**Kick-off memo: mapping drone**

Our survey crews map quarries, rail corridors and building sites. They need a mapping multirotor drone with a three-axis gimbal camera, made ready by one person beside a car. Plan for 30 aircraft a year.

**What it carries**
- A 61 MP full-frame camera with 35 mm lens: 835 g, body 128.9 × 96.4 × 77.5 mm, 1/4-20 UNC thread in its base, accessory shoe to ISO 518. The gimbal must also take cameras up to 1.7 kg.
- With the gimbal off, a 13 kg instrument under the belly.

**Flying**
- 25 minutes in the air with the camera.
- Take-off mass below 25 kg with any load; our operating class ends there.
- If one motor stops, enough lift must remain to come down.
- No more than 2.6 m across the turning rotors.
- The camera looks in any heading and from level to straight down, stays level through 40° of roll either way, and slews at 180°/s.
- Photo positions good to 5 cm without ground markers.
- A fault in the payload's supply must not reach the navigation.

**On the ground**
- The body, with gimbal and landing gear on, goes into a case of 850 × 750 × 550 mm inside. No other piece is longer than 600 mm.
- Setting up and changing batteries need no tools, and nothing that plugs in may fit in the wrong place.
- It lands by autopilot at up to 0.5 m/s on level ground, at full mass.
- It works outdoors, in light rain too.

Processes, materials and suppliers are open. Please come back with a layout, the load cases behind it, and a verdict on each point above, including those you can't meet.

The designer's answer:

## What 25 kg asks of the rotors

Design mass with the camera is 13.3 kg, so six rotors hover at 13.3 × 9.81 / 6 = 21.7 N each, at 2,200 rpm. At 25 kg each lifts 41 N. Thrust goes with speed squared, so 4,000 rpm gives 21.7 × (4000/2200)² = 72 N: 432 N in all, 1.76 times the weight at 25 kg, if the current allows it.

| Choice | Alternative | Why it loses |
|---|---|---|
| Six rotors, 710 mm | Four of 870 mm (same disc area) | One stopped leaves three, which can't balance the craft |
| | Eight of 615 mm | Two more arms to carry and plug in |
| Plug-in arms | Arms hinged upward | 484 mm of arm above a root at 387 mm stands 870 mm high; the case has 550 |
| Two 22.2 V, 22 Ah packs | One pack | 10.8 kg needs 1,800 × (10.8/13.3)^1.5 = 1,320 W, so 488 Wh last 22 minutes, fully drained |
| Plastic skin on a metal frame | Carbon monocoque | Lighter, but it would screen the link antennas inside the hull |
| Direct-drive gimbal | Geared motors | Tooth play shows in the picture, and a balanced load needs little torque |

With one rotor stopped and its opposite shut down, four give 288 N against 245 N.

## Getting 72 N from arm to body

Full thrust bends the arm by 72 N × 0.398 m = 29 N·m where the tube leaves its spigot. A 40 × 0.7 mm tube of 7075 has a section modulus of 834 mm³, so it sees 34 MPa.

Inside the hull, a 5 mm truss brace leads each arm into a floor plate below and a ring above, 31 mm apart between mid-planes. The couple is 72 N × 0.69 m / 0.031 m = 1.6 kN. Flat metal plates take that in their own plane; the 1.3 mm skins mainly close the body.

## An arm joint for cold hands

A keyed spigot slides 56 mm into its socket, and a ribbed M46 × 1.5 collar draws it home. The collar is free of the thread after 9 mm and runs back at least 10.5, so the arm is pushed fully onto its key before it is screwed. An O-ring in the collar's lip drags on the tube against shaking loose.

Neighbouring rotors turn opposite ways, so a swapped arm would be dangerous. Code pins in two of four holes give exactly six patterns, one per station.

## Gimbal: balance first, torque second

Pan beam, roll bar, cage rods and camera plate all slide, so each axis can pass through its load's centre. Motors then only accelerate the load. I allow 0.2 s to reach 180°/s (15.7 rad/s²), with a 1.7 kg camera:

| Axis | Load and radius of gyration (estimates) | Needs | Motor, lasting / peak |
|---|---|---|---|
| Pan | 2.8 kg, 85 mm | 0.32 N·m | 0.4 / 0.7 |
| Roll | 2.3 kg, 80 mm | 0.23 N·m | 0.4 / 0.7 |
| Tilt | 2.0 kg, 60 mm | 0.11 N·m | 0.2 / 0.35 |

Each joint has two 6800 bearings on a hollow shaft. Roll is hardest on them: its load hangs 115 mm ahead of the rear bearing, and the bearings are 15.1 mm apart. In a full-thrust climb 70 N gives 70 × 115 / 15.1 = 0.53 kN on the front one, which is high for so thin a bearing. Tilt has an idler bearing on the far side, so it carries little moment.

The rotors are direct too. At 25 kg, 41 N × 6.5 m/s of induced flow / 0.65 efficiency is 410 W at about 3,020 rpm, or 1.3 N·m against 1.5 lasting. Full thrust needs 2.3 against 2.8 peak. The supply figures below allow for more: 4,640 W / 6 at 85% efficiency would be 2.1 N·m at 25 kg, so the motors' heat and top speed are to be tested. As 2.1 is above the lasting 1.5, stronger motors must follow unless the measured torque clears these.

## Legs that fit the case

To suit the case's height I keep the belly at 335 mm, which leaves 34.7 mm under the gimbal's lowest lever. Two steel tube arches, 10 × 0.8 mm, each make a left and a right leg. Standing at 25 kg, 61 N at a foot 240 mm outside its clamp gives 14.7 N·m / 49.3 mm³ = 300 MPa, so the tube is hardened to 46 HRC.

## Power and leads

At 25 kg, power rises to about 1,800 × (25/13.3)^1.5 = 4,640 W, or 104 A at 44.4 V; the pack plugs bear 110 A, which is passed once the packs sag below 4,640 / 110 = 42.2 V. So heavier plugs are needed, unless the measured current is lower. Full thrust lasts only seconds. I estimate 176 A for it against the plugs' 180 A peak, but the same rule gives about 245 A. So the flight controller limits the sum to 180 A, and each speed controller its own feed to the 40 A that the arm's contacts bear. By that rule 180 A still lifts 245 × (180/104)^(2/3) = 353 N, 1.44 times the weight at 25 kg; the true current is to be measured. Each pack has a 150 A fuse, and each arm one of 40 A. Payload, radio and avionics have a converter each, with its own fuse.

Arm leads run inside the tubes, coiled so that the plug can be drawn out. Gimbal leads pass a slip ring, the hollow shafts and covered channels. The satellite antenna and its compass stand on a mast on one front arm, away from the packs' heavy leads.

## Pieces at 30 aircraft a year

| Pieces | Material | Process and what it asks |
|---|---|---|
| Skins, lid, seam straps | ASA | Vacuum-formed and routed; walls must draw off a plug |
| Floor plate, braces, ring | 7075 | Laser-cut; tabs locate them for bonding |
| Deck, belly plate | Phenolic laminate | Routed flat |
| Arm tubes | 7075 | Sawn; both ends drilled in one jig, so the motor is square to the key |
| Spigots; sockets, collars | 7075; 6061 | Turned, milled, hard anodised; fits leave room for 25 µm |
| Pods, catch parts | ASA | Printed; hook and slider lie so that the layers run along the pull |
| Motor mounts, gimbal arms, cage bars and clamps | 6061 | Milled |
| Gimbal housings; bells, shafts | 6061; 7075 | Turned, with related seats in one chucking |
| Leg arches | 42CrMo4 | Bent soft, drilled, then hardened |
| Skids | 7075 | Sawn tube |

Bought: motors, speed controllers, folding blades, packs, autopilot, receivers, camera, bearings, dampers, connectors, fuses, hand screws, wire tether.

## Order of assembly and service

Braces, plates and electronics are built as one frame, set in the lower skin, screwed through it to the belly plate, and closed by the upper skin. The legs follow, then the arms, the gimbal on its dampers, deck, packs and lid, and the propellers last.

Packs go in through a 296 mm hatch; the pair's diagonal is 278 mm. A speed controller hangs on its pod's cover while its plugs are worked. The gimbal's plug pulls out downward, and four hand screws free the gimbal together with its posts, which are glued to the cradles.

## Check against the brief

| Target | Verdict |
|---|---|
| Camera, and 1.7 kg in the gimbal | Met on motor torque, for a camera that the slides can balance; bearing load to be tested |
| 13 kg instrument | **Missed** for now: take-off mass holds it to 11.5 kg. At 13 kg the four leg clamps would see 32 N each in hover and 57 N at full thrust; the motors' heat is to be tested |
| Below 25 kg | **Missed.** At design mass the full load gives 24.3 kg, but the pieces as specified add up to about 15.2 kg with the camera instead of 13.3 (estimate). That makes 26.2 kg, so the instrument is held to 11.5 kg, with 0.3 kg in hand, until weight comes out. A lighter pair of packs for the same current, 3.4 kg in all and joined so that it can't mix with the others, must bring it to 26.2 − 4.9 + 3.4 = 24.7 kg, at the cost of flying time. Both limits rest on the estimated 15.2 kg, so the finished aircraft must be weighed before it lifts either load |
| 25 minutes | To be tested: 1,800 W × 0.42 h = 756 Wh of 977 at 13.3 kg. At 15.2 kg it is about 2,200 W and 924 Wh, which leaves hardly any reserve, so weight must come out |
| One motor stopped | To be tested: 288 N if motors and supply allow 4,000 rpm; control as well. At 25 kg the higher estimate predicts a miss: each of the four needs 2.1 × 6/4 = 3.1 N·m against 2.8 peak, and together they draw 4 × 32 = 128 A against the plugs' lasting 110. Stronger motors and plugs, or a lower mass limit, must close that |
| 2.6 m across | Met, 2.30 m |
| Camera angles, 180°/s | Speed met in flight, as are the ranges of pan, ±345°, and roll, ±45°. **Tilt missed**: looking straight down while panned to the side, 40° of roll asks for 90 + 40 = 130° against ±120°, so its stop groove and set range must be widened. **Clear view missed** to either side: looking level there, the fixed legs stand in the picture, about 19° off its middle. The autopilot must turn nose or tail to such views, slower than 180°/s; will that do, or are folding legs worth their weight? |
| 5 cm positions | To be tested over surveyed points, exposure timing included |
| Payload fault kept apart | Not shown: the converters are separate, but data leads also join the flight controller and the radio to the payload connector. Each needs an isolator, which isn't in the model yet |
| Case; longest piece | Met: 745 × 670 × 496 mm; arm 541 mm |
| No tools, no wrong fit | No tools: met, by hand collars and straps. Whether one person manages it all is still to be tried. The gimbal hangs on four hand screws with nylon patches, as plain ones would take a 2.5 mm key whenever an instrument is hung: of 0.3 N·m from the fingers the patch's drag may take half, and the rest pulls about 0.15 / (0.2 × 0.004 m) = 188 N in each, against 57 N at full thrust. The drag is to be measured, as a stiffer patch leaves less. One that turns freely has worn its patch and is replaced. Each camera keeps a plate of its own, as its base screw takes a 4 mm key; lever and shoe screw come out by hand. The roll bar can stay where it is while the load's centre lies within 5 mm of the roll axis: 2.3 kg × 9.81 × 0.005 m = 0.11 N·m, which with the 0.23 for slewing makes 0.34 against 0.4. A camera that shifts it farther **misses** this, because the bar's screws take a 2.5 mm key. Wrong fit: met for the arms, which are coded; the two packs are alike and may be swapped, but their plugs' keying against reversal is to be tested |
| Landing at 0.5 m/s | To be tested: 3.1 J at 25 kg against about 16 J before the legs yield (estimate). The weight's own work as they give comes on top, and must be worked out |
| Light rain | To be tested: the gimbal's joints rely on narrow gaps, and the belly is pierced at the legs |

These points stay open:
- The legs are undamped. From about 0.7 m/s the camera cage may touch the ground, so the sag at 0.5 m/s must be measured.
- At full roll the cage's lower corner reaches 111 mm below an axis 101 mm up, so the autopilot keeps the gimbal level on the ground. With the packs unplugged nothing does, and the cage may lean on the ground; a parking strap has still to be designed.
- Pan beam and post meet at two M3 screws, which see about 1.1 kN each in a full-thrust climb. If they break, a 2 mm wire tether catches the camera: its lug lies under a pan hub screw, and its stop is crimped on behind the post. It has 13 mm of slack, because the beam slides 12.4 mm each way for balance. As the wire runs level, from a screw 97 mm ahead of the post's back, the camera falls √(110² − 97²) = 52 mm before it is taut, and √(110² − 85²) = 70 mm with the beam slid forward. So a drop test must show that it bears the jerk, in a full-thrust climb too. The load then hangs about 0.1 m lower, below the skids: the aircraft comes down on its camera and may tip, so people must keep clear. The screws' preload and fatigue must be worked out too, and the corner made deeper if they fall short.
- The antenna's rim clears the rotor circle by about 4 mm in plan, and sits some 30 mm above the blade tips. Blade flex and play must be set against that, or the mast moved.
- There is no main contactor; pulling a pack's plug isolates the craft, once the radio has stopped the motors. With the packs' fuses alone, a short in one arm could burn its lead or cut all six motors, so each arm's feed has a 40 A fuse, soldered under the power board. That is what the arm's contacts bear. At full thrust an arm draws 176 / 6 = 29 A by the lower estimate but 245 / 6 = 41 A by the higher. With one rotor stopped and its opposite shut down, each of the other four takes 104 / 6 × (6/4)^1.5 = 32 A at 25 kg until the craft is down, and a fuse that blew then would crash it. So the fuses are to be tested at full thrust, at 32 A for a whole descent, and with a short on full packs.

The lighter packs aren't in the model below: cells of 1.7 kg a pack that bear 104 A, the joint between the two and their seat on the deck have still to be worked out. Until they come, 11.5 kg stays the limit. I won't release the aircraft before arm fuses and tether have passed their tests.

design.py (build123d, millimetres) builds the pieces and their assembly, and ends with product, the parts list, where each made piece names the folder of its shop programs. Its other words: bodies: what moves as one, the first standing still; joins: how the copies of a body hold; joints: a tree, each at 0 in the pose drawn; after: joints that move first; stops: copies that meet at the end of a range; springs: their two ends; cables: drawn only; order: each copy with the way it comes from, and how far; show: about six seconds of the product at work; tube: a soft hose that may be pinched shut; slings: cloth or cord fast to two bodies; carries: the load of its use; yearly: how many are made in a year; spec: the ratings, loads, sizes and flows of such a product; drives: what moves each axis; tools: tool points with their payload; balances: it walks, flies, swims or balances. Part 1 of 5:

FILE: design.py
"""Six-rotor mapping aircraft with plug-in arms and a three-axis camera gimbal. The nose is -y."""

import functools
import itertools
import math

from build123d import *
from build123d.topology import SkipClean


# ---------------------------------------------------------------- sizes
CLEAR = {2: 2.4, 3: 3.4, 4: 4.5}  # clearance holes, ISO 273 medium
PITCH = {2: 0.4, 3: 0.5, 4: 0.7, 6: 1}
LEAD_IN = 0.4
BOND = 0.15  # glue line on formed and printed faces
PAINT_T = 0.04
HARD_COAT = 0.025  # hard anodising; half of it grows outward, so it changes a diameter by this much
COUNTERBORE_D = 6  # takes the head of an M3 cap screw

SKIN, SKIN_R, SEAM_BOND, SEAM_GAP = 1.3, 5, 0.16, 1
BELLY_Z, PART_Z, LEDGE_Z, RIM_Z = 335, 384.5, 427, 437
CONE = 599.5  # radius plus height on the 45 degree shoulder that hull and lid share
HULL_ROWS = [(128, BELLY_Z), (162, 349), (188, 367), (200, PART_Z), (196.5, 399), (CONE - 412, 412), (CONE - 424, 424)]
LEDGE_R, RIM_R, HATCH_R = 162, 157, 148
ARM_COUNT, DIHEDRAL, AXIS_Z = 6, 4, 361  # the arms' axes meet at AXIS_Z
STUB_ROWS = [(150, 50, 31, PART_Z), (200, 46, 30, PART_Z), (245, 38, 28.5, PART_Z), (285, 27.5, 26, 383),
             (318, 23.3, 23.3, 383.3), (345, 23.1, 23.1, 385.1), (375, 23.1, 23.1, 387.2)]  # radius, half width, half height, centre
STUB_END, STUB_BLEND, STUB_R = 355, 14, 23.1
KEEL, KEEL_Z, KEEL_DRAFT, KEEL_R = (408, 40, 16), (336, 372), 22, 4  # length, width and corner of its flat
LID_D, LID_SHOULDER_Z, LID_TOP_Z, DOME_STRAIGHT = 342, 441.3, 496, 60  # the dome is longer fore and aft
DOME_ROWS = [(124.5, 431), (83.5, 492), (40, LID_TOP_Z)]
DOME_CORNER_R, DOME_CROWN_R = 16, 200
GASKET_R, GASKET_D, GASKET_WALL, GASKET_FOOT = 151, 4, 0.5, 3  # a hollow seal, which the lid flattens by a quarter with about 25 N in all
BRACE_H, BRACE_T, BRACE_END = 16, 1.2, 272  # a strap behind the seam, and the y of its ends
SWITCH_Z, SWITCH_AZIMUTH, SWITCH_THREAD_D = 414, 101, 7

# Lid hinge and catch
HINGE_W, HINGE_LEAF, HINGE_N, HINGE_PIN_N, HINGE_HOLE, LID_OPEN = 30, 13, (0.2, 1.4), 2.6, (9, 8), 110
NUT_CAP, HINGE_NUT_N = (32, 11, 6.3), -SKIN - 0.25
LANYARD_D, LANYARD_Z, LANYARD_EYE_Y, LANYARD_PAD, LANYARD_BOSS_D = 1.5, (379, 445), (-24, 0), (20, 2), 7
BUTTON_W, BUTTON_FOOT_W, BUTTON_Y, BUTTON_TOP = 42, 32, (-180.5, -169), 426.8
SLIDER_W, SLIDER_Z, SLIDER_END, LATCH_TRAVEL, LATCH_PLAY = 30, (419.5, 423.5), -132, 4, 0.3
STOP_AT, STOP_D, STOP_L = (10, -138), 2.2, 13
LATCH_BOX_W, LATCH_BOX_END, LATCH_BOX_Z, WELL_W, WELL_END, WELL_TOP = 36, -118, (411.5, 426.5), 52, -156, 430
KEEPER_W, KEEPER_Y, KEEPER_NOSE, KEEPER_Z, KEEPER_HEAD = 14, (-170, -166.6), 2.2, (416.4, 436), [(-163.4, 428), (-160.3, 434.8), (-160.3, 436)]
SPRING_D, SPRING_WIRE, SPRING_FITTED, SPRING_FREE, SPRING_COILS = 4, 0.4, 12, 17, 10
NOTCH = [(17, -181.5), (21.7, -174), (21.7, -163.5)]  # half of the button's opening in the skin

FLOOR_Z, FLOOR_T, FLOOR_D, FLOOR_WINDOW_D, FLOOR_EAR_W = BELLY_Z + SKIN, 1.2, 250, 150, 16
FLOOR_TOP = FLOOR_Z + FLOOR_T
RIB_T, RIB_START, RIB_WEB, TAB_PLAY, TAB_SIDE_PLAY = 5, 88, 4, 0.2, 0.6  # epoxy fills the play
FLOOR_TABS, RING_TABS, FLOOR_SCREW_R, RING_SCREW_R = [(91, 99), (109, 118)], [(106, 115)], 104, 100
RING_Z, RING_T, RING_R = 367, 2.5, (95, 121)
RIB_KEEL, RIB_SHOULDER = [(124, FLOOR_TOP), (178, 359)], [(RING_R[1] + TAB_PLAY / 2, RING_Z), (RING_R[1] + TAB_PLAY / 2, 372), (200, 401)]
RIB_THROAT = [(RING_R[0], RING_Z), (RING_R[0], 361.5), (115, 361.5), (115, 356), (RIB_START, 341)]
RIB_NODES = [(122, 340), (122, 369), (177.5, 361.7), (200, 398.2), (239, 364.2), (276, 395.3), (276, 366)]  # each three in a row frame a window
DECK_Z, DECK_T, DECK_D, DECK_W = 373, 2, 286, 232
DECK_SCREWS = [(107, 23), (107, -23), (-107, 23), (-107, -23), (0, 108), (0, -108)]
DECK_SLOT_W, DECK_SLOTS = 8, (20, 4, 116)  # pitch, count a side, length
STANDOFF_D, CLINCH_D = 4.2, 5.4  # holes for press-in fasteners, which are of the hardened kind
PACK, PACK_GAP, GRIP_PAD, GRIP_Y = (91, 206, 61), 4, (80, 24, 1), 82
STRAP_W, STRAP_T, STRAP_Y = 20, 1.2, 55
INLET_AT, INLET, INLET_Z, INLET_PITCH, PACK_FUSE = (27, 130), (32, 16), (364, 384), 16, (16, 12, 46)  # QS8 panel sockets; holder for a MIDI fuse
PLUG_GRIP = 0.02
TONGUE_W, TONGUE_Y = 96, 143
BOARD_D, BOARD_T, BOARD_LIFT, BOARD_SCREW_R, BOARD_SCREW_ANGLES = 132, 2, 6, 58, (30, 150, 210, 330)
BOARD_Z = FLOOR_Z + BOARD_LIFT
OUTLET_R, OUTLET, OUTLET_PITCH, OUTLET_PIN_R, OUTLET_PIN_D = 50, (16, 15.5, 8.2), 7.2, 50.6, 2.7  # XT60 sockets
TERMINAL_AT, TERMINAL, TERMINAL_PINS, TERMINAL_PITCH, TERMINAL_PIN_D, LUG = (9, 46), (13, 8), 5, 2.54, 1.45, (12, 13, 1.5)  # M6 press-fit terminals with 5 x 5 pins; lug: width, reach, thickness
TERMINAL_PIN_W = 1.09  # the pins are square, and their corners bite into the holes' plating
ARM_FUSE, ARM_FUSE_R = (11, 5, 4), 43  # under the board, one in each arm's feed
SIGNAL_R, AUTOPILOT_PLUG_AT = 39, (0, -59)
RAIL_PLUG_R, RAIL_ANGLES = 28.5, {"radio": 24, "payload": 144, "avionics": 264}  # where each converter's output lies
PAD = (38, 28, 3)
AUTOPILOT_AT, RTK_AT, RADIO_AT, SENSOR_AT = (0, -96), (94, 36), (-94, 36), (0, 92)
AUTOPILOT, RECEIVER, SENSOR = (68, 44, 17), (42, 32, 12), (46, 30, 13)
PATCH, PATCH_X = (50, 16, 1.5), 170

# Arm joint; S is measured along the arm from the centre
SOCKET_S, SOCKET_L, FIT_D, FIT_PLAY = 284, 88, 38, 0.05 + 2 * HARD_COAT  # H7/f7 once both are coated
TAIL_D, NOSE_D, NOSE_PLAY, NOSE_S, INSERT_S, SEAT_D, SEAT_S = 38, 35, 0.08 + 2 * HARD_COAT, 340, 313, 43, 326
WAIST_D, WAISTS = 41, [(342, 351), (357, 363)]  # the socket is thinned between its bonded lands and behind its thread
THREAD_D, THREAD_P, THREAD_L, THREAD_ROOM_D, THREAD_ALLOWANCE = 46, 1.5, 9, 46.6, 4 * HARD_COAT  # the collar is free of the thread after THREAD_L; the socket's is cut deeper for both coats
CLEVIS_END, CLEVIS_W, CLEVIS_WINDOW = 308, 10, (23, 9, 10.5)  # the leads' windows: length, width, offset
TANG_H, TANG_BOND, TANG_RIVET_D, TANG_RIVET_S, TANG_RIVET_Z, TANG_WINDOW_D = 36, 0.1, 4, (290.5, 301.5), 12, 12
KEY_S, KEY_D, KEY_L, KEY_PRESS, KEYWAY_W, KEYWAY_S, KEYWAY_FLARE = 330, 3, 8, 0.02, 3.1, 337, 1
ORING_CORD, ORING_ROOM, BRAKE_GROOVE = 1.5, (40.3, 2.1), (42.5, 2)
SPIGOT_S, SPIGOT_BORE, FLANGE_D, FLANGE_T, BOND_L = 316, (32.5, 30.5, 36), 43.5, 4, 30  # bore: the plug's seat, its shoulder, the rest
RECEPTACLE, RECEPTACLE_SCREW_X, RECEPTACLE_SEAT, PLUG_Z, CONTACT_L = (31, 2.5, 20), 7, 5.3, (20.5, 34), 6.5  # boss, flange, length; all from INSERT_S
PLUG_SCREW_S, PLUG_SCREW_R, PLUG_SCREW_L, PLUG_SEAL_S, PLUG_SEAL_D = 343, 18.7, 4, 339.5, 30  # the plug's set screw, sunk in the spigot's land, and its O-ring
SLACK_S, SLACK_R, SLACK_TURNS = (432, 455, 735), 12, 3  # the leads' coil in the tube gives 70 mm, so the plug draws out of the spigot's nose
POWER_AT, SIGNAL_AT, COMPASS_AT, COAX_AT = 10, (-6.3, 9.8), (6.3, 9.8), (6.5, -9.5)  # on the inserts' faces, where x points down
CODE_PIN, CODE_HOLES = (2, 10), [(x, y) for x in (-11.5, 11.5) for y in (-4.5, 4.5)]
JOINT_S = SOCKET_S + SOCKET_L
COLLAR_S, COLLAR_L, COLLAR_D, COLLAR_LIP_D, FLUTES, FLUTE_R, FLUTE_DEPTH = 358, 22.5, 51, 40.8, 18, 3.5, 0.8
STUB_SCREW_S, STUB_SCREW_ANGLES = 337, (60, 120, 240, 300)
RIVET_S, RIVET_ANGLES, RIVET_HOLE, RIVET_GRIP = 397, (0, 90, 180, 270), 3.1, 2.1
TUBE_D, TUBE_WALL, TUBE_S, TUBE_L = 40, 0.7, JOINT_S + FLANGE_T, 406
TUBE_LEAD_L, TUBE_LEAD_ANGLE, TUBE_LEAD_R = 1.5, 15, (0.1, 2)  # lead-in for the collar's O-ring, ISO 3601-2; its nose and its crest are rounded

# Pod and rotor; heights from the arm's axis
MOTOR_S = 804
POD_TOP, POD_BOTTOM, POD_SLANT, POD_WALL, POD_EDGE_R = 30, -37, 5.5, 1.2, 6
POD_ROWS = [(48.8, POD_TOP), (50.7, 23), (52.5, -6), (50.5, -46)]
NECK_ROWS, NECK_BLEND = [(42, 22), (64, 21.5), (82, 22), (95, 21)], 6  # distance from the motor, radius
POD_BORE_D, POD_RIM, POD_MOUTH_D, POD_TAB = 95, 2, 82, (10, 21.4, -28)  # the tab under the tube: width, underside, end
BED_Z, BED_T, BED_NOSE, BED_WALL, BED_RIB, BED_CORNER_R, BED_HOLE_D = 21, 3.5, 17, 2, (2, 6), 5.5, 20  # rib: thickness, depth at the nose
BED_SPIGOT_L, BED_RIVET_X, BED_RIVET_ANGLES, BED_LEAD_HOLE = 20, -33, (35, -35, 180), 12
COVER_D, COVER_T, COVER_SCREW_R, COVER_SCREW_ANGLES, BOSS_D, BOSS_H, PILOT_D = 89, 0.8, 38.5, (30, 150, 270), 8, 11, 2.2
LAMP_D, DRAIN_D, DRAIN_AT = 9, 3, (-35, -9)
ESC, ESC_Y, ESC_FEED_X, ESC_FEED_Z, ESC_PHASE_AT = (48, 24, 15), 19.5, -15, (5.1, 12.2), (13, 16)  # its power and signal sockets face the lamp, its phase socket the motor
POD_PLUGS = {"power": (15.5, 8.2, 8, 7.5), "signal": (8, 4, 4, 4), "phase": (20, 9, 9, 7.5)}  # XT60, JST GH and MR60: width, height, grip, nose
FEED_LOOP_R, PHASE_LOOP_R, PHASE_EXIT = 19, (14, 12.5), (24, 4)  # the service loops in the pod, and where the motor's leads leave it
MOTOR_Z, MOTOR_D, MOTOR_H, MOTOR_FACE, MOTOR_PCD, PROP_PCD, PROP_PILOT_D = BED_Z, 92, 32, 35.5, 35, 23, 10
HUB_D, HUB_END_D, PIVOT_R, HUB_T, HUB_CAP_T, HUB_RING, HUB_POCKET = 38, 24, 30, 6, 2.5, (33, 30), (5, 3.5)
HUB_CAP_HOLE = 29  # lets a key reach the motor screws
ROOT_D, ROOT_T, ROOT_BORE, WASHER_D, WASHER_T = 22, 8, 7, 20, 0.8
SLEEVE_D, ROOT_SQUEEZE = ROOT_BORE - 0.03 - HARD_COAT, 0.02  # each sleeve is faced that much shorter than its own blade and washers
HUB_GAP = ROOT_T + 2 * WASHER_T - ROOT_SQUEEZE
BLADE_ROWS = [(36, 19, 6.4, 0, 9.5, 3.6), (48, 22, 6.4, 6, 11, 5), (70, 42, 6.2, 20, 17, 7.5), (100, 64, 6, 21, 23, 8), (150, 62, 5, 14, 23, 8),
              (220, 50, 3.6, 10, 19, 8), (290, 36, 2.6, 7.5, 13, 8), (335, 24, 1.9, 6.5, 7, 8), (355, 11, 1.3, 6, 0, 8)]  # radius, chord, thickness, pitch, leading edge y and z
AIRFOIL = [(1, 0.04), (0.7, 0.5), (0.4, 0.76), (0.12, 0.56), (0, 0), (0.12, -0.24), (0.4, -0.24), (0.7, -0.14), (1, -0.12)]
PROP_ANGLES = (95, 95, 90, 90, 90, 90)

# Antenna on the front left arm
ANTENNA_ARM, MAST_S, MAST_OUT, MAST_FOOT_Z, MAST_TOP_Z = 4, RIVET_S, 57, 356, 474
MAST_D, MAST_THREAD_D, MAST_THREAD_P, MAST_STUD_L = 16, 12, 1, 8
MAST_BORE, MAST_STEP, COAX_WAY_D, COAX_BUSH = (7, 8), 41, 6.1, (7.5, 6, 3)  # drain and cable way; the bush in the arm's wall
MAST_PLUG_D, MAST_PLUG_L, MAST_PLUG_NOSE = 3.5, 5.5, (2.4, 3.5)  # the plugs on the antenna's leads, which pass that way
EYE_X, EYE_W, EYE_Z, MAST_KEY_D, MAST_KEY_L = (-10, 9), 18, (371, 395), 6, 6  # x along the arm from the mast
SADDLE_X, SADDLE_T, SADDLE_EAR, WEB_Z, WEB_R = -6, 2, 5, (-8, 4.5), 3.2
MAST_NUT_D, MAST_NUT_TIP_D, MAST_NUT_L, MAST_LOCK_Z = 21, 15, (10, 20), 5
ANTENNA_D, ANTENNA_H = 94, 34
STUD_FLAT, ANTENNA_SCREW_Z, ANTENNA_SCREW_L = (4, 0.8), 4, 5  # flat: width, depth

BELLY_D, BELLY_T, BELLY_WINDOW_D = 244, 1.5, 184
LEG_D, LEG_WALL, LEG_Y, KNEE_X, KNEE_R, KNEE_ANGLE, LEG_STRAIGHT, LEG_R, LEG_ANGLE = 10, 0.8, 78, 122, 40, 32, 20, 372, 82
LEG_Z = BELLY_Z - BELLY_T - LEG_D / 2
SKID_D, SKID_WALL, SKID_L, CAP_D, CAP_L = 12, 1, 640, 17, 18
SKID_Z = CAP_D / 2
TEE_HEAD_D, TEE_HEAD, TEE_D, TEE_TOP, TEE_SEAT, TEE_BOLT = 19, (-7.2, 9), 14, 42, 11, 33  # from the skid's axis
CLAMP_X, CLAMP, CLAMP_Z, CLAMP_BOLT_Y, CLAMP_CBORE = 78, (14, 32, 17.2), 316, 10.5, (7.5, 4)
PAYLOAD_AT, PAYLOAD_HOLE, VENT_AT, VENT_HOLE = (-100, -30), 10.5, (100, -30), 6.5
VENT_BORE, VENT_PORT_D, VENT_PORT_Z = 3.5, 2.2, -9.5  # four ports round its stem

# Damper mount
MOUNT_T, MOUNT_Z, CRADLE_Z, POST_D = 2, 312, 296, 10
DAMPERS, DAMPER_D, DAMPER_HOLE = [(99, 20), (99, -20), (99, 50), (99, -50), (60, 48), (60, -48)], 15, 8.5
MOUNT_OUTLINE, MOUNT_WINDOW, MOUNT_HOLE_D = [(22, 30), (52, 60), (112, 60)], (44, 86, 56), 12
CRADLE_OUTLINE = [(35, 74), (44, 87), (88, 87), (112, 60), (112, 0)]
CRADLE_INSIDE = [(86, 0), (86, 36), (50, 36), (35, 60)]
WINDOW_D, CRADLE_WINDOWS, MOUNT_WINDOWS = 17, [(54, 70), (80, 55)], [(80, 44)]
HEAD_PORT_Y, HEAD_PORT_W, HEAD_SOCKET, HEAD_PLUG = 41, 20, (14, 2, 7), (12, 20, 13)  # behind the head can; socket: flange, its thickness, thread; plug: diameter, drop, tail

# Gimbal joints; z runs from the output face to the rear. The sizes are the tilt joint's; pan and roll have a stator that is LONGER
LONGER, BELL_SEAM = 7, (0.5, 0.3)  # the seam's width and depth
JOINT_D, BELL_L, BELL_WALL, BELL_ROOM, MAGNET_D, MAGNET_Z = 50, 15, 4, 44, (46, 41), (5.5, 14.5)
OUTPUT_HOLES, OUTPUT_PILOT, OUTPUT_RECESS = (36, 18), (15, 1.5), (15.05, 1.7)
SHAFT_D, SHOULDER_D, SHAFT_BORE, SHAFT_END, SHAFT_THREAD_P, SHAFT_PRESS = 10, 12.5, 6.5, 24, 0.75, 0.04
WAVE_T, WAVE_ROOM, WAVE_PRESS = 0.2, 0.7, 0.4  # wave washers: strip, fitted height, and how much higher they are when free
BEARING_D, BEARING_W, BEARING_Z, BEARING_SEAT, SPACER_ID = 19, 5, (5.4, 13.5), 19.02, 17  # 6800, in an H7 seat with retaining compound
BOSS_Z, STATOR_D, STATOR_Z, BASE_Z, BASE_FLOOR, BASE_ROOM_D = 4.6, (40.2, 23), (6.5, 13.5), (15.5, 26), 18.5, 37
BASE_PILOT, BASE_RECESS, BASE_PCD = (47.5, 1.2), (47.55, 1.3), 43.5
DRIVER_D, DRIVER_Z, DRIVER_PCD, PHASE_HOLE = (36, 21), (20, 21.2), 30, (4, 15.5)
PAN_Z, TILT_Z, ROLL_Y, TILT_X = 243, 101, 92, 93
GIMBAL_Y, YOKE_X, CAGE_LIFT, CAMERA_Y = -28.5, -6.5, 7.5, 6  # where pan beam, roll bar, cage rods and camera plate stand when this camera is balanced
SLIP_RING, SLIP_ROTOR_D, SLIP_FLANGE, SLIP_HOLDER, SLIP_SCREW_X = (12.5, 19.5), 6.3, (16, 1.5), (47, 18, 1.2), 21
ROLL_STOP, ROLL_STOP_R, ROLL_STOP_BOSS = (5, 50), 28.5, 13  # a pin that the roll bar meets at 56 degrees
TILT_STOP, TILT_STOP_R, TILT_STOP_ANGLE, TILT_STOP_GROOVE = (3, 8), 13.8, 124, (3.6, 2.5)  # a pin in a groove of that width and depth
CAN_BUTTON_Z, CAN_BUTTON_HOLE, CONTROLLER_PCD = 293, 6, 28

# Gimbal arms and camera cage
PAN_HUB_T, BEAM_W, BEAM_T, BEAM_NOSE, BEAM_SLOT, SLIDE_PLAY = 12, 30, 8, 26, (15.2, 40), 0.1
TETHER_D, TETHER_AT, TETHER_SLACK, TETHER_STOP = 2, (11, -12.7), 13, (6, 6)  # x and z of its hole in the pan post, from the pan motor's face; the slack lets the beam slide
TETHER_SCREW = (OUTPUT_HOLES[0] / 2, OUTPUT_HOLES[1] / 2)
POST_T, YOKE_H, BAR_T, SIDE_T, REBATE = 10, 27, 10, 6, 1.5
ROLL_SLIDE, SIDE_EDGE_R, SPOT_FACE = 10, 2, 1.7
CHANNEL_W, CHANNEL_DEPTH, LEAD_POCKET_D, LEAD_HOLE_D, ARM_BLEND, CORNER_HOLES = 8, 4.2, 30, 7.5, 8, 19
STRIP_W, STRIP_T, STRIP_SEAT, STRIP_LONG, STRIP_SHORT, STRIP_FROM = 12, 0.8, 0.9, 96, 52, {"beam": 34, "arm": 27, "bar": 15}
IDLER_D, IDLER_Z, IDLER_ARM_T, IDLER_FLOOR, IDLER_FLANGE = 37, (5, 18), 7, 3, (47, 4)
KNOCK_OUT_D, KNOCK_OUTS = 2.5, [(-9.2, 0), (9.2, 0)]  # a punch drives a worn idler bearing off its pin
BLOCK, BLOCK_EAR, BLOCK_SLIT, BLOCK_JAW, BLOCK_SCREW_Y = (60, 26, 16), (8, 22), 1.6, 6, 17.5
BLOCK_WEB = 1.6  # the slit runs past the bore and leaves this much to flex
ROD_STOP_X, ROD_GROOVE, ROD_GROOVE_Z = 26, (3.2, 2.3), (3.5, 23)  # a screw's tip runs in a groove of that width and depth, between those heights
CAGE_X = TILT_X - BLOCK[2] / 2
ROD_D, ROD_L, ROD_SEAT, ROD_GAP = 10, 43, 2, 12
TOP_BAR, BOTTOM_BAR, BAR_POCKETS, BAR_WEB = (182, 14, 8), (186, 24, 12), [(-43.5, 69), (42, 72)], 4
SHOE_TONGUE, SHOE_SLOT_L = (16, 44), 34  # lies fore and aft, as the camera plate slides
CAGE_CBORE_D, CAGE_CBORE_DEPTHS = 8, (2.4, 6.4)  # in the top and the bottom bar
CAGE_Z = TILT_Z + CAGE_LIFT
TOP_BAR_Z = CAGE_Z + ROD_GAP + ROD_L - ROD_SEAT
BOTTOM_BAR_Z = CAGE_Z - ROD_GAP - ROD_L + ROD_SEAT - BOTTOM_BAR[2]
LENS_X, SLED, SLED_X, SLED_GROOVE, SLED_SLOT_L, LEVER_X = 13, (40, 70, 10), 12, 2, 44, -1.5
SLED_Z = BOTTOM_BAR_Z + BOTTOM_BAR[2] - SLED_GROOVE
NUT_SLOT, TRIPOD_D, TRIPOD_HOLE, TRIPOD_CBORE = (7.2, 5), 6.35, 6.6, (13, 6)  # 1/4-20 UNC tripod thread, ISO 1222
TRIPOD_HEAD, TRIPOD_KEY, TRIPOD_L, SLED_LIP = (12, 4), 4, 9, 2.5  # the lip stands behind the camera's back
SLED_WINDOW_X, SLED_WINDOW_W, SLED_WINDOWS = 4.5, 24, [(-32, -9), (9, 25)]
CAMERA, CAMERA_BACK, CAMERA_Z, LENS_Z = (128.9, 77.5, 96.4), 27, SLED_Z + SLED[2], 37

UP = (Align.CENTER, Align.CENTER, Align.MIN)
DOWN = (Align.CENTER, Align.CENTER, Align.MAX)


# ---------------------------------------------------------------- helpers
def sin(angle):
    return math.sin(math.radians(angle))


def cos(angle):
    return math.cos(math.radians(angle))


def around(radius, angles):
    return [(radius * cos(a), radius * sin(a)) for a in angles]


def corners(length, width):
    return [(x * length / 2, y * width / 2) for x, y in ((1, 1), (-1, 1), (-1, -1), (1, -1))]


def stepped(start, *lands, inside=False, lead_in=LEAD_IN):
    """The (diameter, z) outline of a shaft or bore from its lands (diameter, up to z), with every outer edge chamfered."""
    way, points = -1 if inside else 1, []
    for k, (d, end) in enumerate(lands):
        before = way * (d - lands[k - 1][0]) / 2 if k else 9
        after = way * (d - lands[k + 1][0]) / 2 if k + 1 < len(lands) else 9
        a, b = (round(min(lead_in, step), 3) for step in (before, after))
        points += [(d - 2 * way * a, start), (d, start + a)] if a > 0 else [(d, start)]
        points += [(d, end - b), (d - 2 * way * b, end)] if b > 0 else [(d, end)]
        start = end
    points = [(round(d, 3), round(z, 3)) for d, z in points]
    return [p for k, p in enumerate(points) if not k or p != points[k - 1]]


def outline(points, plane=Plane.XY, radius=0):
    with BuildSketch(plane) as sketch:
        with BuildLine():
            Polyline(*points, close=True)
        make_face()
        if radius:
            fillet(sketch.vertices(), radius)
    return sketch.sketch


def half_section(outside, inside=None):
    """The sketch that a turned piece is revolved from."""
    inside = inside or [(0, outside[0][1]), (0, outside[-1][1])]
    return outline([(d / 2, z) for d, z in outside + inside[::-1]], Plane.XZ)


def holes(places, d, depth, above=0.0):
    """Holes down each place's z."""
    with Locations(*places), Locations((0, 0, above)):
        Cylinder(d / 2, depth + above, align=DOWN, mode=Mode.SUBTRACT)


def pins(places, d, reach):
    """Cylinders that reach both ways from each place, to cut many holes through a skin at once."""
    with Locations(*places):
        Cylinder(d / 2, 2 * reach, rotation=(0, 0, 200))


def tapped(places, d, depth):
    """Blind tapped holes, drilled three pitches deeper."""
    holes(places, d, depth)
    holes(places, d - PITCH[d], depth + 3 * PITCH[d])


def on(z, points, flip=False):
    return [Pos(x, y, z) * Rot(180 * flip, 0, 0) for x, y in points]


def slab(x, y, z, mode=Mode.ADD):
    """A block between two x, two y and two z."""
    with Locations((sum(x) / 2, sum(y) / 2, sum(z) / 2)):
        Box(abs(x[1] - x[0]), abs(y[1] - y[0]), abs(z[1] - z[0]), mode=mode)


def drum(d, z0, z1, at=(0, 0), mode=Mode.ADD):
    with Locations((*at, z0)):
        Cylinder(d / 2, z1 - z0, align=UP, mode=mode)


def both(half):
    return -half, half


def ring(outer, inner, z0, z1):
    with BuildPart() as piece:
        drum(outer, z0, z1)
        drum(inner, z0, z1, mode=Mode.SUBTRACT)
    return piece.part


def slot(length, width, z, at=(0, 0), rotation=0):
    """The sketch of a slot with round ends, that long overall."""
    with BuildSketch(Plane.XY.offset(z)) as sketch:
        with Locations(at):
            SlotOverall(length, width, rotation=rotation)
    return sketch.sketch


def tile(length, width, height, radius):
    with BuildPart() as piece:
        with BuildSketch():
            RectangleRounded(length, width, radius)
        extrude(amount=height)
    return piece.part


def radial(s, angle, radius):
    """A place on an arm, facing outward; the angle is taken from the top."""
    return Pos(s, 0, 0) * Rot(angle, 0, 0) * Pos(0, 0, radius)


def along(s):
    """Lays a turned piece along an arm."""
    return Pos(s, 0, 0) * Rot(0, 90, 0)


# ---------------------------------------------------------------- places
BAYS = [Rot(0, 0, 360 / ARM_COUNT * k) for k in range(ARM_COUNT)]
ARM = Pos(0, 0, AXIS_Z) * Rot(0, -DIHEDRAL, 0)
ARMS = [bay * ARM for bay in BAYS]
PODS = [arm * Pos(MOTOR_S, 0, 0) for arm in ARMS]
POD_FLOOR = Pos(0, 0, POD_BOTTOM) * Rot(0, -POD_SLANT, 0)
COVERS = [pod * POD_FLOOR * Pos(0, 0, -PAINT_T) for pod in PODS]
MOTORS = [pod * Pos(0, 0, MOTOR_Z) for pod in PODS]
ROTORS = [motor * Rot(0, 0, angle) for motor, angle in zip(MOTORS, PROP_ANGLES)]
HUBS = [rotor * Pos(0, 0, MOTOR_FACE) for rotor in ROTORS]
PIVOTS = [hub * Rot(0, 0, a) * Pos(PIVOT_R, 0, HUB_T) for hub in HUBS for a in (0, 180)]
DIAGONALS = (45, 135, 225, 315)
STUB_HOLES = [radial(STUB_SCREW_S, a, STUB_R + 0.05) for a in STUB_SCREW_ANGLES]
TUBE_HOLES = [radial(RIVET_S, a, TUBE_D / 2) for a in RIVET_ANGLES]
TANG_HOLES = [Pos(s, CLEVIS_W / 2, z) * Rot(-90, 0, 0) for s in TANG_RIVET_S for z in both(TANG_RIVET_Z)]
TANG_WINDOW = Pos(sum(TANG_RIVET_S) / 2, CLEVIS_W / 2, 0) * Rot(-90, 0, 0)
BED_HOLES = [radial(BED_RIVET_X, a, TUBE_D / 2) for a in BED_RIVET_ANGLES]
BED_X = TUBE_S + TUBE_L - MOTOR_S  # the tube's end, from the motor's axis
KEY_HOLE = radial(KEY_S, 0, SEAT_D / 2)
PLUG_SCREW = radial(PLUG_SCREW_S, 270, PLUG_SCREW_R)
ESC_SOCKETS = {**{kind: Pos(ESC_FEED_X, ESC_Y - ESC[1] / 2, z) * Rot(90, 0, 0) for kind, z in zip(("power", "signal"), ESC_FEED_Z)}, "phase": Pos(*ESC_PHASE_AT, ESC[2])}
HINGE = Pos(0, CONE - LEDGE_Z - SEAM_GAP / 4, LEDGE_Z + SEAM_GAP / 4) * Rot(0, 0, 180) * Rot(45, 0, 0)  # y runs up the shoulder, z out of it
HINGE_HOLES = {side: [HINGE * Pos(x, side * HINGE_HOLE[1], 0) for x in both(HINGE_HOLE[0])] for side in (-1, 1)}
SWITCH = Rot(0, 0, SWITCH_AZIMUTH) * Pos(CONE - SWITCH_Z, 0, SWITCH_Z) * Rot(0, 45, 0) * Pos(0, 0, 0.1)
MAST_FOOT = Pos(MAST_S * cos(DIHEDRAL), -MAST_OUT, 0)
MAST = BAYS[ANTENNA_ARM] * MAST_FOOT
BRACKET = ARM * Pos(MAST_S, 0, 0)
EYE = BRACKET.inverse() * MAST_FOOT
EYE_KEY = Pos(0, -MAST_OUT - EYE_W / 2, 0) * Rot(90, 0, 0)
COAX_HOLE, COAX_Z = TUBE_HOLES[1], BRACKET.position.Z  # the antenna's leads enter its arm where the other arms have their outer rivet
HEAD_PORT = Pos(0, HEAD_PORT_Y, MOUNT_Z)
FLOOR_SCREWS, RING_SCREWS = (around(r, range(0, 360, 360 // ARM_COUNT)) for r in (FLOOR_SCREW_R, RING_SCREW_R))
CLAMPS = corners(2 * CLAMP_X, 2 * LEG_Y)
CLAMP_BOLTS = [(x, y + dy) for x, y in CLAMPS for dy in both(CLAMP_BOLT_Y)]
BELLY_HOLES = [(CLAMP_BOLTS, CLEAR[4]), (FLOOR_SCREWS, CLEAR[3]), ([PAYLOAD_AT], PAYLOAD_HOLE), ([VENT_AT], VENT_HOLE)]
BOARD_SCREWS = around(BOARD_SCREW_R, BOARD_SCREW_ANGLES)
BASE_HOLES = around(BASE_PCD / 2, DIAGONALS)
PAN = Pos(0, 0, PAN_Z)
ROLL = Pos(0, GIMBAL_Y + ROLL_Y, TILT_Z) * Rot(-90, 0, 0)
ROLL_BAR = ROLL * Pos(YOKE_X, 0, 0)
YOKE = Pos(YOKE_X, GIMBAL_Y, 0)
TILT = YOKE * Pos(TILT_X, 0, TILT_Z) * Rot(0, 90, 0)
IDLER = YOKE * Pos(-TILT_X, 0, TILT_Z) * Rot(0, -90, 0)
JOINTS = [PAN, ROLL, TILT]
REARS = [PAN * Pos(0, 0, LONGER), ROLL * Pos(0, 0, LONGER), TILT]  # carry what lies behind each stator
CAN = REARS[0] * Pos(0, 0, BASE_Z[1])
PAN_POST = REARS[1] * Pos(0, 0, BASE_Z[1]) * Rot(0, 0, 180)
TILT_ARM = TILT * Pos(0, 0, BASE_Z[1])
POST_CORNER = [(x, PAN_Z - TILT_Z - BEAM_T / 2) for x in both(CORNER_HOLES / 2)]
YOKE_CORNER = [(x, ROLL_Y - BAR_T / 2) for x in both(CORNER_HOLES / 2)]
BAR_ENDS = (-(TILT_X + IDLER_Z[1] - IDLER_ARM_T + REBATE), TILT_X + BASE_Z[1] + REBATE)
POST_Y = GIMBAL_Y + ROLL_Y + LONGER + BASE_Z[1]
BEAM_END = POST_Y + REBATE
KNEE_FLAT = KNEE_X - KNEE_R * math.tan(math.radians(KNEE_ANGLE / 2))
ANKLE_X = KNEE_FLAT + KNEE_R * sin(KNEE_ANGLE) + LEG_STRAIGHT * cos(KNEE_ANGLE) + LEG_R * (sin(LEG_ANGLE) - sin(KNEE_ANGLE))
ANKLE_Z = LEG_Z - KNEE_R * (1 - cos(KNEE_ANGLE)) - LEG_STRAIGHT * sin(KNEE_ANGLE) - LEG_R * (cos(KNEE_ANGLE) - cos(LEG_ANGLE))
SHIN = (ANKLE_Z - SKID_Z) / sin(LEG_ANGLE)  # from the end of the arc to the skid's axis
SKID_X = ANKLE_X + SHIN * cos(LEG_ANGLE)
SIDES = [Rot(0, 0, 0), Rot(0, 0, 180)]
FOOT = Pos(SKID_X, 0, SKID_Z) * Rot(0, LEG_ANGLE - 90, 0)
TEES = [side * Pos(0, y, 0) * FOOT for side in SIDES for y in both(LEG_Y)]
TEE_HOLES = [Pos(TEE_D / 2, 0, TEE_BOLT) * Rot(0, 90, 0), Pos(TEE_HEAD_D / 2, 0, 0) * Rot(0, 90, 0)]
PACK_X = (PACK[0] + PACK_GAP) / 2
PACK_Z = DECK_Z + DECK_T + GRIP_PAD[2]


# ---------------------------------------------------------------- shell
def flank(inset):
    """Points on the round body's side, that far inside it."""
    side = Edge.make_spline([Vector(*row) for row in HULL_ROWS], [Vector(1, 0), Vector(-1, 1).normalized()])
    return [side @ (k / 12) + (side % (k / 12)).rotate(Axis.Z, 90) * inset for k in range(13)]


def hull_section(inset):
    """Half of the round body's section, less a wall of that thickness."""
    points = flank(inset)
    lean = (LEDGE_R - RIM_R) / (RIM_Z - LEDGE_Z)
    lip = inset * (math.hypot(1, lean) - lean)
    ledge, rim = LEDGE_Z - inset, RIM_Z - inset
    with BuildSketch(Plane.YZ) as sketch:
        with BuildLine():
            Spline(*points, tangents=[(1, 0), (-1, 1)])
            FilletPolyline(points[-1], (CONE - inset * math.sqrt(2) - ledge, ledge), (LEDGE_R - lip, ledge), (RIM_R - lip, rim), (0, rim),
                           radius=[SKIN_R - inset, SKIN_R / 2 + inset, SKIN_R - inset])
            Polyline((0, rim), (0, BELLY_Z + inset), points[0])
        make_face()
    return sketch.sketch


@functools.cache
def bowl(inset=0.0):
    """The round body without its stubs, less a wall of that thickness."""
    section = hull_section(inset)
    with BuildPart() as body:
        revolve(section, Axis.Z)
    return body.part


def oval(half_width, half_height, z):
    points = [Vector(half_width * sin(a), z + half_height * cos(a)) for a in range(0, 360, 30)]
    return Edge.make_spline(points, periodic=True, parameters=list(range(len(points) + 1)))


@functools.cache
def hull(inset=0.0):
    """The whole body, less a wall of that thickness: bowl, six blended stubs and the keel."""
    with BuildPart() as stub:
        for r, width, height, z in STUB_ROWS:
            with BuildSketch(Plane.YZ.offset(r)):
                make_face(oval(width - inset, height - inset, z))
        loft()
    with BuildPart() as keel:
        shrink = inset * (1 - sin(KEEL_DRAFT)) / cos(KEEL_DRAFT)
        with BuildSketch(Plane.XY.offset(KEEL_Z[0] + inset)):
            RectangleRounded(KEEL[0] - 2 * shrink, KEEL[1] - 2 * shrink, KEEL[2] - shrink)
        extrude(amount=KEEL_Z[1] - KEEL_Z[0], taper=-KEEL_DRAFT)
        fillet(keel.edges().group_by(Axis.Z)[0], KEEL_R - inset)
    core = bowl(inset)
    with BuildPart() as body:
        add(core)
        with Locations(*BAYS):
            add(stub.part)
        roots = [e for e in body.edges() if 150 < math.hypot((e @ 0.5).X, (e @ 0.5).Y) < 215 and 345 < (e @ 0.5).Z < 420 and abs((e @ 0.5).X) > 1]
        fillet(roots, STUB_BLEND + inset)
        add(keel.part)
    return body.part


def half_shell(side):
    """The skin above (1) or below (-1) the seam, trimmed at the stubs' ends: its outer faces, inner faces and rims, knitted."""
    seam = PART_Z + side * SEAM_BOND / 2
    with BuildPart() as trim:
        drum(3 * STUB_END, BELLY_Z - 10, RIM_Z + 10)
        with BuildSketch(Plane.XY.offset(seam)):
            RegularPolygon(STUB_END, ARM_COUNT, major_radius=False, rotation=30)
        extrude(amount=side * 80, mode=Mode.SUBTRACT)
    bodies = hull(), hull(SKIN)
    with SkipClean():
        outer, inner = (body.cut(trim.part).faces() for body in bodies)
    cut = [f for f in outer + inner if f.geom_type == GeomType.PLANE and (abs(f.center().Z - seam) < 0.01 or math.hypot(f.center().X, f.center().Y) > STUB_END - 5)]
    rims = [rim for f in cut if f in outer for rim in f.cut(*[g for g in cut if g in inner]).faces()]
    return Solid(Shell([f for f in outer + inner if f not in cut] + rims))


def pierced(shell, openings):
    with SkipClean(), BuildPart() as skin:
        add(shell, clean=False)
        add(openings, clean=False, mode=Mode.SUBTRACT)
    return skin.part


def stub_holes(side):
    return [arm * place for arm in ARMS for place, angle in zip(STUB_HOLES, STUB_SCREW_ANGLES) if side * cos(angle) > 0]


def make_lower_skin():
    with BuildPart() as openings:
        pins(stub_holes(-1), CLEAR[3], 3)
        for points, d in BELLY_HOLES:
            pins(on(BELLY_Z, points), d, 3)
    return pierced(half_shell(-1), openings.part)


def notch_sketch():
    return outline(NOTCH + [(-x, y) for x, y in NOTCH[::-1]], Plane.XY.offset(SLIDER_Z[0] - 6), 2.2)


def make_upper_skin():
    notch = notch_sketch()
    with BuildPart() as openings:
        pins(stub_holes(1) + HINGE_HOLES[-1], CLEAR[3], 3)
        pins([SWITCH], SWITCH_THREAD_D + 0.3, 4)
        drum(2 * HATCH_R, RIM_Z - 3, RIM_Z + 1)
        extrude(notch, amount=16, dir=(0, 0, 1))
    return pierced(half_shell(1), openings.part)


def dome_section(inset):
    with BuildSketch(Plane.XZ) as sketch:
        with BuildLine():
            FilletPolyline(*DOME_ROWS, (-20, LID_TOP_Z), radius=[DOME_CORNER_R, DOME_CROWN_R])
            Polyline((-20, LID_TOP_Z), (-20, DOME_ROWS[0][1]), DOME_ROWS[0])
        make_face()
        if inset:
            offset(amount=-inset, kind=Kind.INTERSECTION)
        split(bisect_by=Plane.YZ)
    return sketch.sketch


@functools.cache
def canopy(inset=0.0):
    """The lid as a solid, less a wall of that thickness: a coned skirt, a flat shoulder and the dome."""
    section, foot, shoulder, cone = dome_section(inset), LEDGE_Z - 8, LID_SHOULDER_Z - inset, CONE - inset * math.sqrt(2)
    with BuildPart() as dome:
        revolve(section.moved(Pos(0, DOME_STRAIGHT / 2, 0)), Axis((0, DOME_STRAIGHT / 2, 0), (0, 0, 1)), 180)
        extrude(section, amount=DOME_STRAIGHT / 2, both=True)
        add(dome.part.rotate(Axis.Z, 180))
    with BuildPart() as body:
        with Locations((0, 0, foot)):
            Cone(cone - foot, cone - shoulder, shoulder - foot, align=UP)
        fillet(body.edges().sort_by(Axis.Z)[-1], SKIN_R - inset)
        add(dome.part)
        root = [e for e in body.edges() if abs((e @ 0.5).Z - shoulder) < 0.01 and math.hypot((e @ 0.5).X, (e @ 0.5).Y) < HATCH_R + 2]
        fillet(root, SKIN_R / 2 + inset)
    return body.part


def make_lid():
    outer, inner = canopy(), canopy(SKIN)
    with BuildPart() as lid:
        add(outer)
        add(inner, mode=Mode.SUBTRACT)
        drum(LID_D, LEDGE_Z + SEAM_GAP, LID_TOP_Z + 1, mode=Mode.INTERSECT)
        holes(HINGE_HOLES[1], CLEAR[3], 3, 1)
    return lid.part


def make_gasket():
    """A soft tube on a flat, self-adhesive foot; its ends are butted under the hinge."""
    with BuildPart() as gasket:
        with BuildSketch(Plane.YZ):
            with Locations((GASKET_R, GASKET_WALL / 2)):
                Rectangle(GASKET_FOOT, GASKET_WALL)
            with Locations((GASKET_R, GASKET_D / 2 + 0.05)):
                Circle(GASKET_D / 2)
                Circle(GASKET_D / 2 - GASKET_WALL, mode=Mode.SUBTRACT)
        revolve(axis=Axis.Z, revolution_arc=359.97)
    return gasket.part


def bay_sketch(end):
    """The sector between the two rear arms, out to that y."""
    return outline([(0, 0), *((x, end) for x in both(-end * math.tan(math.pi / ARM_COUNT)))], Plane.XY.offset(PART_Z))


def make_wall_brace():
    """Laps the whole seam from one arm's socket to the next. Bonded into the lower skin first, it locates the upper one."""
    bay = bay_sketch(BRACE_END)
    outer, inner = hull(SKIN + BOND), hull(SKIN + BOND + BRACE_T)
    with SkipClean(), BuildPart() as brace:
        extrude(bay, amount=BRACE_H / 2, both=True)
        add(outer, clean=False, mode=Mode.INTERSECT)
        add(inner, clean=False, mode=Mode.SUBTRACT)
    return brace.part


def make_hinge_leaf(side):
    """One half of a butt hinge; side -1 is fixed to the hull and carries the pin."""
    knuckle, axis = HINGE_W / 3, Pos(0, 0, HINGE_PIN_N) * Rot(0, 90, 0)
    with BuildPart() as leaf:
        slab(both(HINGE_W / 2), (side * 2.6, side * HINGE_LEAF), HINGE_N)
        for x in both(knuckle) if side < 0 else (0,):
            slab((x - knuckle / 2 + 0.1, x + knuckle / 2 - 0.1), (0, side * 2.6), HINGE_N)
            with Locations(Pos(x, 0, 0) * axis):
                Cylinder(HINGE_PIN_N - 0.3, knuckle - 0.2)
        with Locations(axis):
            Cylinder(1 if side < 0 else 1.03, HINGE_W - 0.2, mode=Mode.ADD if side < 0 else Mode.SUBTRACT)
        holes(on(2, [(x, side * HINGE_HOLE[1]) for x in both(HINGE_HOLE[0])]), CLEAR[3], 3)
    return leaf.part


def make_hinge_nut_cap():
    """Bonded inside the hull: it keeps the hinge's two nuts from turning, and closes their holes against rain."""
    room, nuts, (length, width, depth) = HINGE.inverse() * bowl(SKIN + BOND), [(x, -HINGE_HOLE[1]) for x in both(HINGE_HOLE[0])], NUT_CAP
    with BuildPart() as cap:
        with BuildSketch():
            with Locations((0, -HINGE_HOLE[1])):
                RectangleRounded(length, width, 3)
        extrude(amount=-depth)
        add(room, mode=Mode.INTERSECT)
        with BuildSketch():
            with Locations(*nuts):
                RegularPolygon(2.9, 6, major_radius=False)
        extrude(amount=HINGE_NUT_N - 2.55, mode=Mode.SUBTRACT)
        holes(on(0, nuts), CLEAR[3], depth - 1)
    return cap.part


def make_lanyard_eye():
    """Bonded to the flat of the dome's side."""
    foot, top = (Vector(*row) for row in DOME_ROWS[:2])
    up, eye = (top - foot).normalized(), Vector(DECK_SCREWS[0][0], LANYARD_Z[1])
    inward, (length, thick) = up.rotate(Axis.Z, 90), LANYARD_PAD
    start = foot + inward * (SKIN + BOND) + up * ((eye - foot).dot(up) - LANYARD_BOSS_D / 2)
    with BuildPart() as piece:
        with BuildSketch(Plane.XZ.offset(-LANYARD_EYE_Y[1])):
            with Locations(Pos(start) * Rot(0, 0, math.degrees(math.atan2(up.Y, up.X)))):
                RectangleRounded(length, thick, 0.9, align=Align.MIN)
                RectangleRounded(LANYARD_BOSS_D, (eye - start).dot(inward) + 0.9, 0.9, align=Align.MIN)
            with Locations(eye):
                Circle(LANYARD_BOSS_D / 2)
                Circle(LANYARD_D / 2 + 0.4, mode=Mode.SUBTRACT)
        extrude(amount=LANYARD_EYE_Y[1] - LANYARD_EYE_Y[0])
    return piece.part


def make_lanyard():
    """From under a deck screw to a knot behind the eye; it lies in loops, and is taut when the lid is open."""
    (x, y), (low, high), (front, rear), deck = DECK_SCREWS[1], LANYARD_Z, LANYARD_EYE_Y, DECK_Z + DECK_T
    pin, start, pitch = (HINGE * Pos(0, 0, HINGE_PIN_N)).position, y + 8, (high - low) / 3
    opened = pin + (Vector(x, rear, high) - pin).rotate(Axis.X, -LID_OPEN)
    reach = ((opened - Vector(x, start, low)).length - 1.5 * math.pi * pitch + start + rear) / 6
    with BuildPart() as cord:
        with BuildLine(Plane.YZ.offset(x)) as path:
            at = (start, low)
            for k, side in enumerate((1, -1, 1)):
                Line(at, (side * reach, low + k * pitch))
                at = (side * reach, low + (k + 1) * pitch)
                ThreePointArc((side * reach, low + k * pitch), (side * (reach + pitch / 2), low + (k + 0.5) * pitch), at)
            Line(at, (front - 1, high))
        with BuildSketch(Plane.XZ.offset(-start)):
            with Locations((x, low)):
                Circle(LANYARD_D / 2)
        sweep(path=path.line)
        with Locations(Pos(x, front, high) * Rot(90, 0, 0)):
            Cylinder(2.2, 4, align=UP)
        slab((x - 1.5, x + 1.5), (y + 4, start + 1), (deck, low + 1.5))
        slab((x - 1.5, x + 1.5), (y, y + 4), (deck, deck + WASHER_T))
        drum(7, deck, deck + WASHER_T, (x, y))
        drum(3.2, deck, deck + WASHER_T, (x, y), Mode.SUBTRACT)
    return cord.part


def make_latch_slider():
    face = outline([(-BUTTON_FOOT_W / 2, SLIDER_Z[0]), (BUTTON_FOOT_W / 2, SLIDER_Z[0]), (BUTTON_W / 2, BUTTON_TOP), (-BUTTON_W / 2, BUTTON_TOP)], Plane.XZ.offset(-BUTTON_Y[0]), 0.6)
    catch, top = KEEPER_Y[1] + LATCH_PLAY, SLIDER_Z[1]
    window = outline([(KEEPER_Y[0] - LATCH_TRAVEL - LATCH_PLAY, z) for z in (BUTTON_TOP, SLIDER_Z[0])] + [(catch, SLIDER_Z[0]), (catch, top - 1.2), (catch + 1.2, top), (catch + 1.2, BUTTON_TOP)], Plane.YZ)
    with BuildPart() as slider:
        extrude(face, amount=BUTTON_Y[1] - BUTTON_Y[0], dir=(0, 1, 0))
        slab(both(SLIDER_W / 2), (BUTTON_Y[1], SLIDER_END), SLIDER_Z)
        extrude(window, amount=KEEPER_W / 2 + 0.6, both=True, mode=Mode.SUBTRACT)
        with BuildSketch(Plane.XY.offset(SLIDER_Z[0])):
            with Locations((STOP_AT[0], STOP_AT[1] - LATCH_TRAVEL / 2)):
                SlotCenterToCenter(LATCH_TRAVEL - 0.4, STOP_D + 0.4, rotation=90)
        extrude(amount=10, mode=Mode.SUBTRACT)
    return slider.part

def make_latch_box():
    """Guides the slider and seats its spring. Bonded all round the button's opening, it keeps rain out of the hull."""
    room, spring_z, (low, high), floor, front = bowl(SKIN + BOND), sum(SLIDER_Z) / 2, LATCH_BOX_Z, SLIDER_Z[0] - LATCH_PLAY, -HULL_ROWS[3][0]
    pit = outline([(NOTCH[-1][1], floor), (NOTCH[-1][1], KEEPER_Z[0] - 1), (KEEPER_Y[0] - 0.5, KEEPER_Z[0] - 1), (KEEPER_Y[0] - 5, floor)], Plane.YZ)
    with BuildPart() as box:
        slab(both(LATCH_BOX_W / 2), (WELL_END, LATCH_BOX_END), LATCH_BOX_Z)
        slab(both(WELL_W / 2), (front, WELL_END), (low, WELL_TOP))
        add(room, mode=Mode.INTERSECT)
        slab(both(BUTTON_W / 2 + LATCH_PLAY), (front, NOTCH[-1][1]), (floor, RIM_Z), Mode.SUBTRACT)
        slab(both(SLIDER_W / 2 + LATCH_PLAY), (front, SLIDER_END + LATCH_TRAVEL + 1), (floor, SLIDER_Z[1] + LATCH_PLAY), Mode.SUBTRACT)
        extrude(pit, amount=KEEPER_W / 2 + 1, both=True, mode=Mode.SUBTRACT)
        holes([Pos(0, SLIDER_END, spring_z) * Rot(90, 0, 0)], SPRING_D + 0.6, SPRING_FITTED)
        holes(on(high, [STOP_AT]), 0.75 * STOP_D, STOP_L + 0.8)
    return box.part


def make_keeper():
    """The lid's hook, outside the gasket; its 45 degree nose pushes the slider back as the lid shuts."""
    (front, back), (low, high), catch = KEEPER_Y, KEEPER_Z, SLIDER_Z[0] - 0.1
    side = outline([(front, low), (back, low), (back + KEEPER_NOSE, low + KEEPER_NOSE), (back + KEEPER_NOSE, catch), (back, catch), (back, SLIDER_Z[1] + 1), *KEEPER_HEAD, (front, high)], Plane.YZ)
    room = canopy(SKIN + BOND)
    with BuildPart() as keeper:
        extrude(side, amount=KEEPER_W / 2, both=True)
        with BuildPart(mode=Mode.INTERSECT):
            add(room)
            slab(both(KEEPER_W), (front - 1, 0), (low, LEDGE_Z))
    return keeper.part


def make_latch_spring():
    return ring(SPRING_D, SPRING_D - 2 * SPRING_WIRE, 0, SPRING_FITTED)


# ---------------------------------------------------------------- inner frame
def tab_slots(tabs):
    with PolarLocations(0, ARM_COUNT):
        for start, end in tabs:
            with Locations(((start + end) / 2, 0)):
                Rectangle(end - start + TAB_PLAY, RIB_T + TAB_SIDE_PLAY, mode=Mode.SUBTRACT)


def cut_circles(points, d):
    with Locations(*points):
        Circle(d / 2, mode=Mode.SUBTRACT)


def make_floor_plate():
    with BuildPart() as plate:
        with BuildSketch():
            Circle(FLOOR_D / 2)
            Circle(FLOOR_WINDOW_D / 2, mode=Mode.SUBTRACT)
            for angle in BOARD_SCREW_ANGLES:
                with PolarLocations((BOARD_SCREW_R + FLOOR_WINDOW_D / 2) / 2, 1, angle):
                    SlotCenterToCenter(FLOOR_WINDOW_D / 2 - BOARD_SCREW_R, FLOOR_EAR_W)
            tab_slots(FLOOR_TABS)
            for points, d in ((CLAMP_BOLTS, CLINCH_D), (BOARD_SCREWS, STANDOFF_D), (FLOOR_SCREWS, CLEAR[3]), ([PAYLOAD_AT], PAYLOAD_HOLE), ([VENT_AT], VENT_HOLE),
                              ([(x, y) for x in both(36) for y in both(98)], 22)):
                cut_circles(points, d)
        extrude(amount=FLOOR_T)
    return plate.part


def on_arm(s, h):
    """A point of an arm in its root brace's plane."""
    return s * cos(DIHEDRAL) - h * sin(DIHEDRAL), AXIS_Z + s * sin(DIHEDRAL) + h * cos(DIHEDRAL)


RIB = Rot(90, 0, 0) * Pos(0, 0, -RIB_T / 2)
*RIB_TANG_HOLES, RIB_TANG_WINDOW = [RIB.inverse() * ARM * place for place in (*TANG_HOLES, TANG_WINDOW)]
RIB_RING_HOLE, RIB_FLOOR_HOLE = RIB.inverse() * Pos(RING_SCREW_R, 0, RING_Z), RIB.inverse() * Pos(FLOOR_SCREW_R, 0, FLOOR_TOP) * Rot(180, 0, 0)
RIB_THREAD = 5.5


def make_root_brace():
    """A truss that carries a rotor's thrust from the arm's socket into floor plate and ring; x is the radius, y the height."""
    root, tip = SOCKET_S - 2, CLEVIS_END - 2 * TANG_BOND
    keel = [p for a, b in FLOOR_TABS for p in ((a, FLOOR_TOP), (a, FLOOR_Z + 0.1), (b, FLOOR_Z + 0.1), (b, FLOOR_TOP))]
    crest = [p for a, b in RING_TABS for p in ((a, RING_Z), (a, DECK_Z), (b, DECK_Z), (b, RING_Z))]
    edge = [(root, TANG_H / 2), (tip - 0.8, TANG_H / 2), (tip, TANG_H / 2 - 0.8)]
    tang = [on_arm(s, -h) for s, h in edge] + [on_arm(s, h) for s, h in edge[::-1]]
    shape = outline([(RIB_START, FLOOR_TOP), *keel, *RIB_KEEL, *tang, *RIB_SHOULDER[::-1], *crest[::-1], *RIB_THROAT])
    with BuildSketch() as windows:
        for nodes in zip(RIB_NODES, RIB_NODES[1:], RIB_NODES[2:]):
            with BuildSketch():
                with BuildLine():
                    Polyline(*nodes, close=True)
                make_face()
                offset(amount=-RIB_WEB / 2, kind=Kind.INTERSECTION)
        fillet(windows.vertices(), RIB_T / 2)
    with BuildPart() as rib:
        extrude(shape, amount=RIB_T, dir=(0, 0, 1))
        extrude(windows.sketch, amount=RIB_T, dir=(0, 0, 1), mode=Mode.SUBTRACT)
        holes(RIB_TANG_HOLES, TANG_RIVET_D + 0.1, CLEVIS_W)
        holes([RIB_TANG_WINDOW], TANG_WINDOW_D, CLEVIS_W)
        holes([RIB_RING_HOLE], 3, RIB_THREAD)
        tapped([RIB_FLOOR_HOLE], 3, RIB_THREAD)
    return rib.part


def make_deck_ring():
    with BuildPart() as plate:
        with BuildSketch():
            Circle(RING_R[1])
            with Locations((0, TONGUE_Y - 20)):
                RectangleRounded(TONGUE_W, 40, 6)
            Circle(RING_R[0], mode=Mode.SUBTRACT)
            tab_slots(RING_TABS)
            cut_circles(DECK_SCREWS, STANDOFF_D)
            cut_circles(RING_SCREWS, CLEAR[3])
            with Locations(*[(x, INLET_AT[1]) for x in both(INLET_AT[0])]):
                RectangleRounded(INLET[0] + 0.2, INLET[1] + 0.2, 1, mode=Mode.SUBTRACT)
        extrude(amount=RING_T)
    return plate.part


def make_deck():
    pitch, count, length = DECK_SLOTS
    with BuildPart() as deck:
        with BuildSketch():
            Circle(DECK_D / 2)
            Rectangle(DECK_W, DECK_W, mode=Mode.INTERSECT)
            with PolarLocations(RING_R[1] + 17, ARM_COUNT):
                SlotOverall(40, DECK_SLOT_W, mode=Mode.SUBTRACT)
            with Locations(*[(side * pitch * (k + 0.75), 0) for side in (-1, 1) for k in range(count)]):
                SlotOverall(length, DECK_SLOT_W, rotation=90, mode=Mode.SUBTRACT)
            with GridLocations(2 * PACK_X, 2 * STRAP_Y, 3, 2):
                SlotOverall(STRAP_W + 10, DECK_SLOT_W, rotation=90, mode=Mode.SUBTRACT)
            cut_circles(DECK_SCREWS, CLEAR[3])
        extrude(amount=DECK_T)
    return deck.part


def make_grip_pad():
    return tile(*GRIP_PAD, 4)


def make_avionics_pad():
    return tile(*PAD, 3)
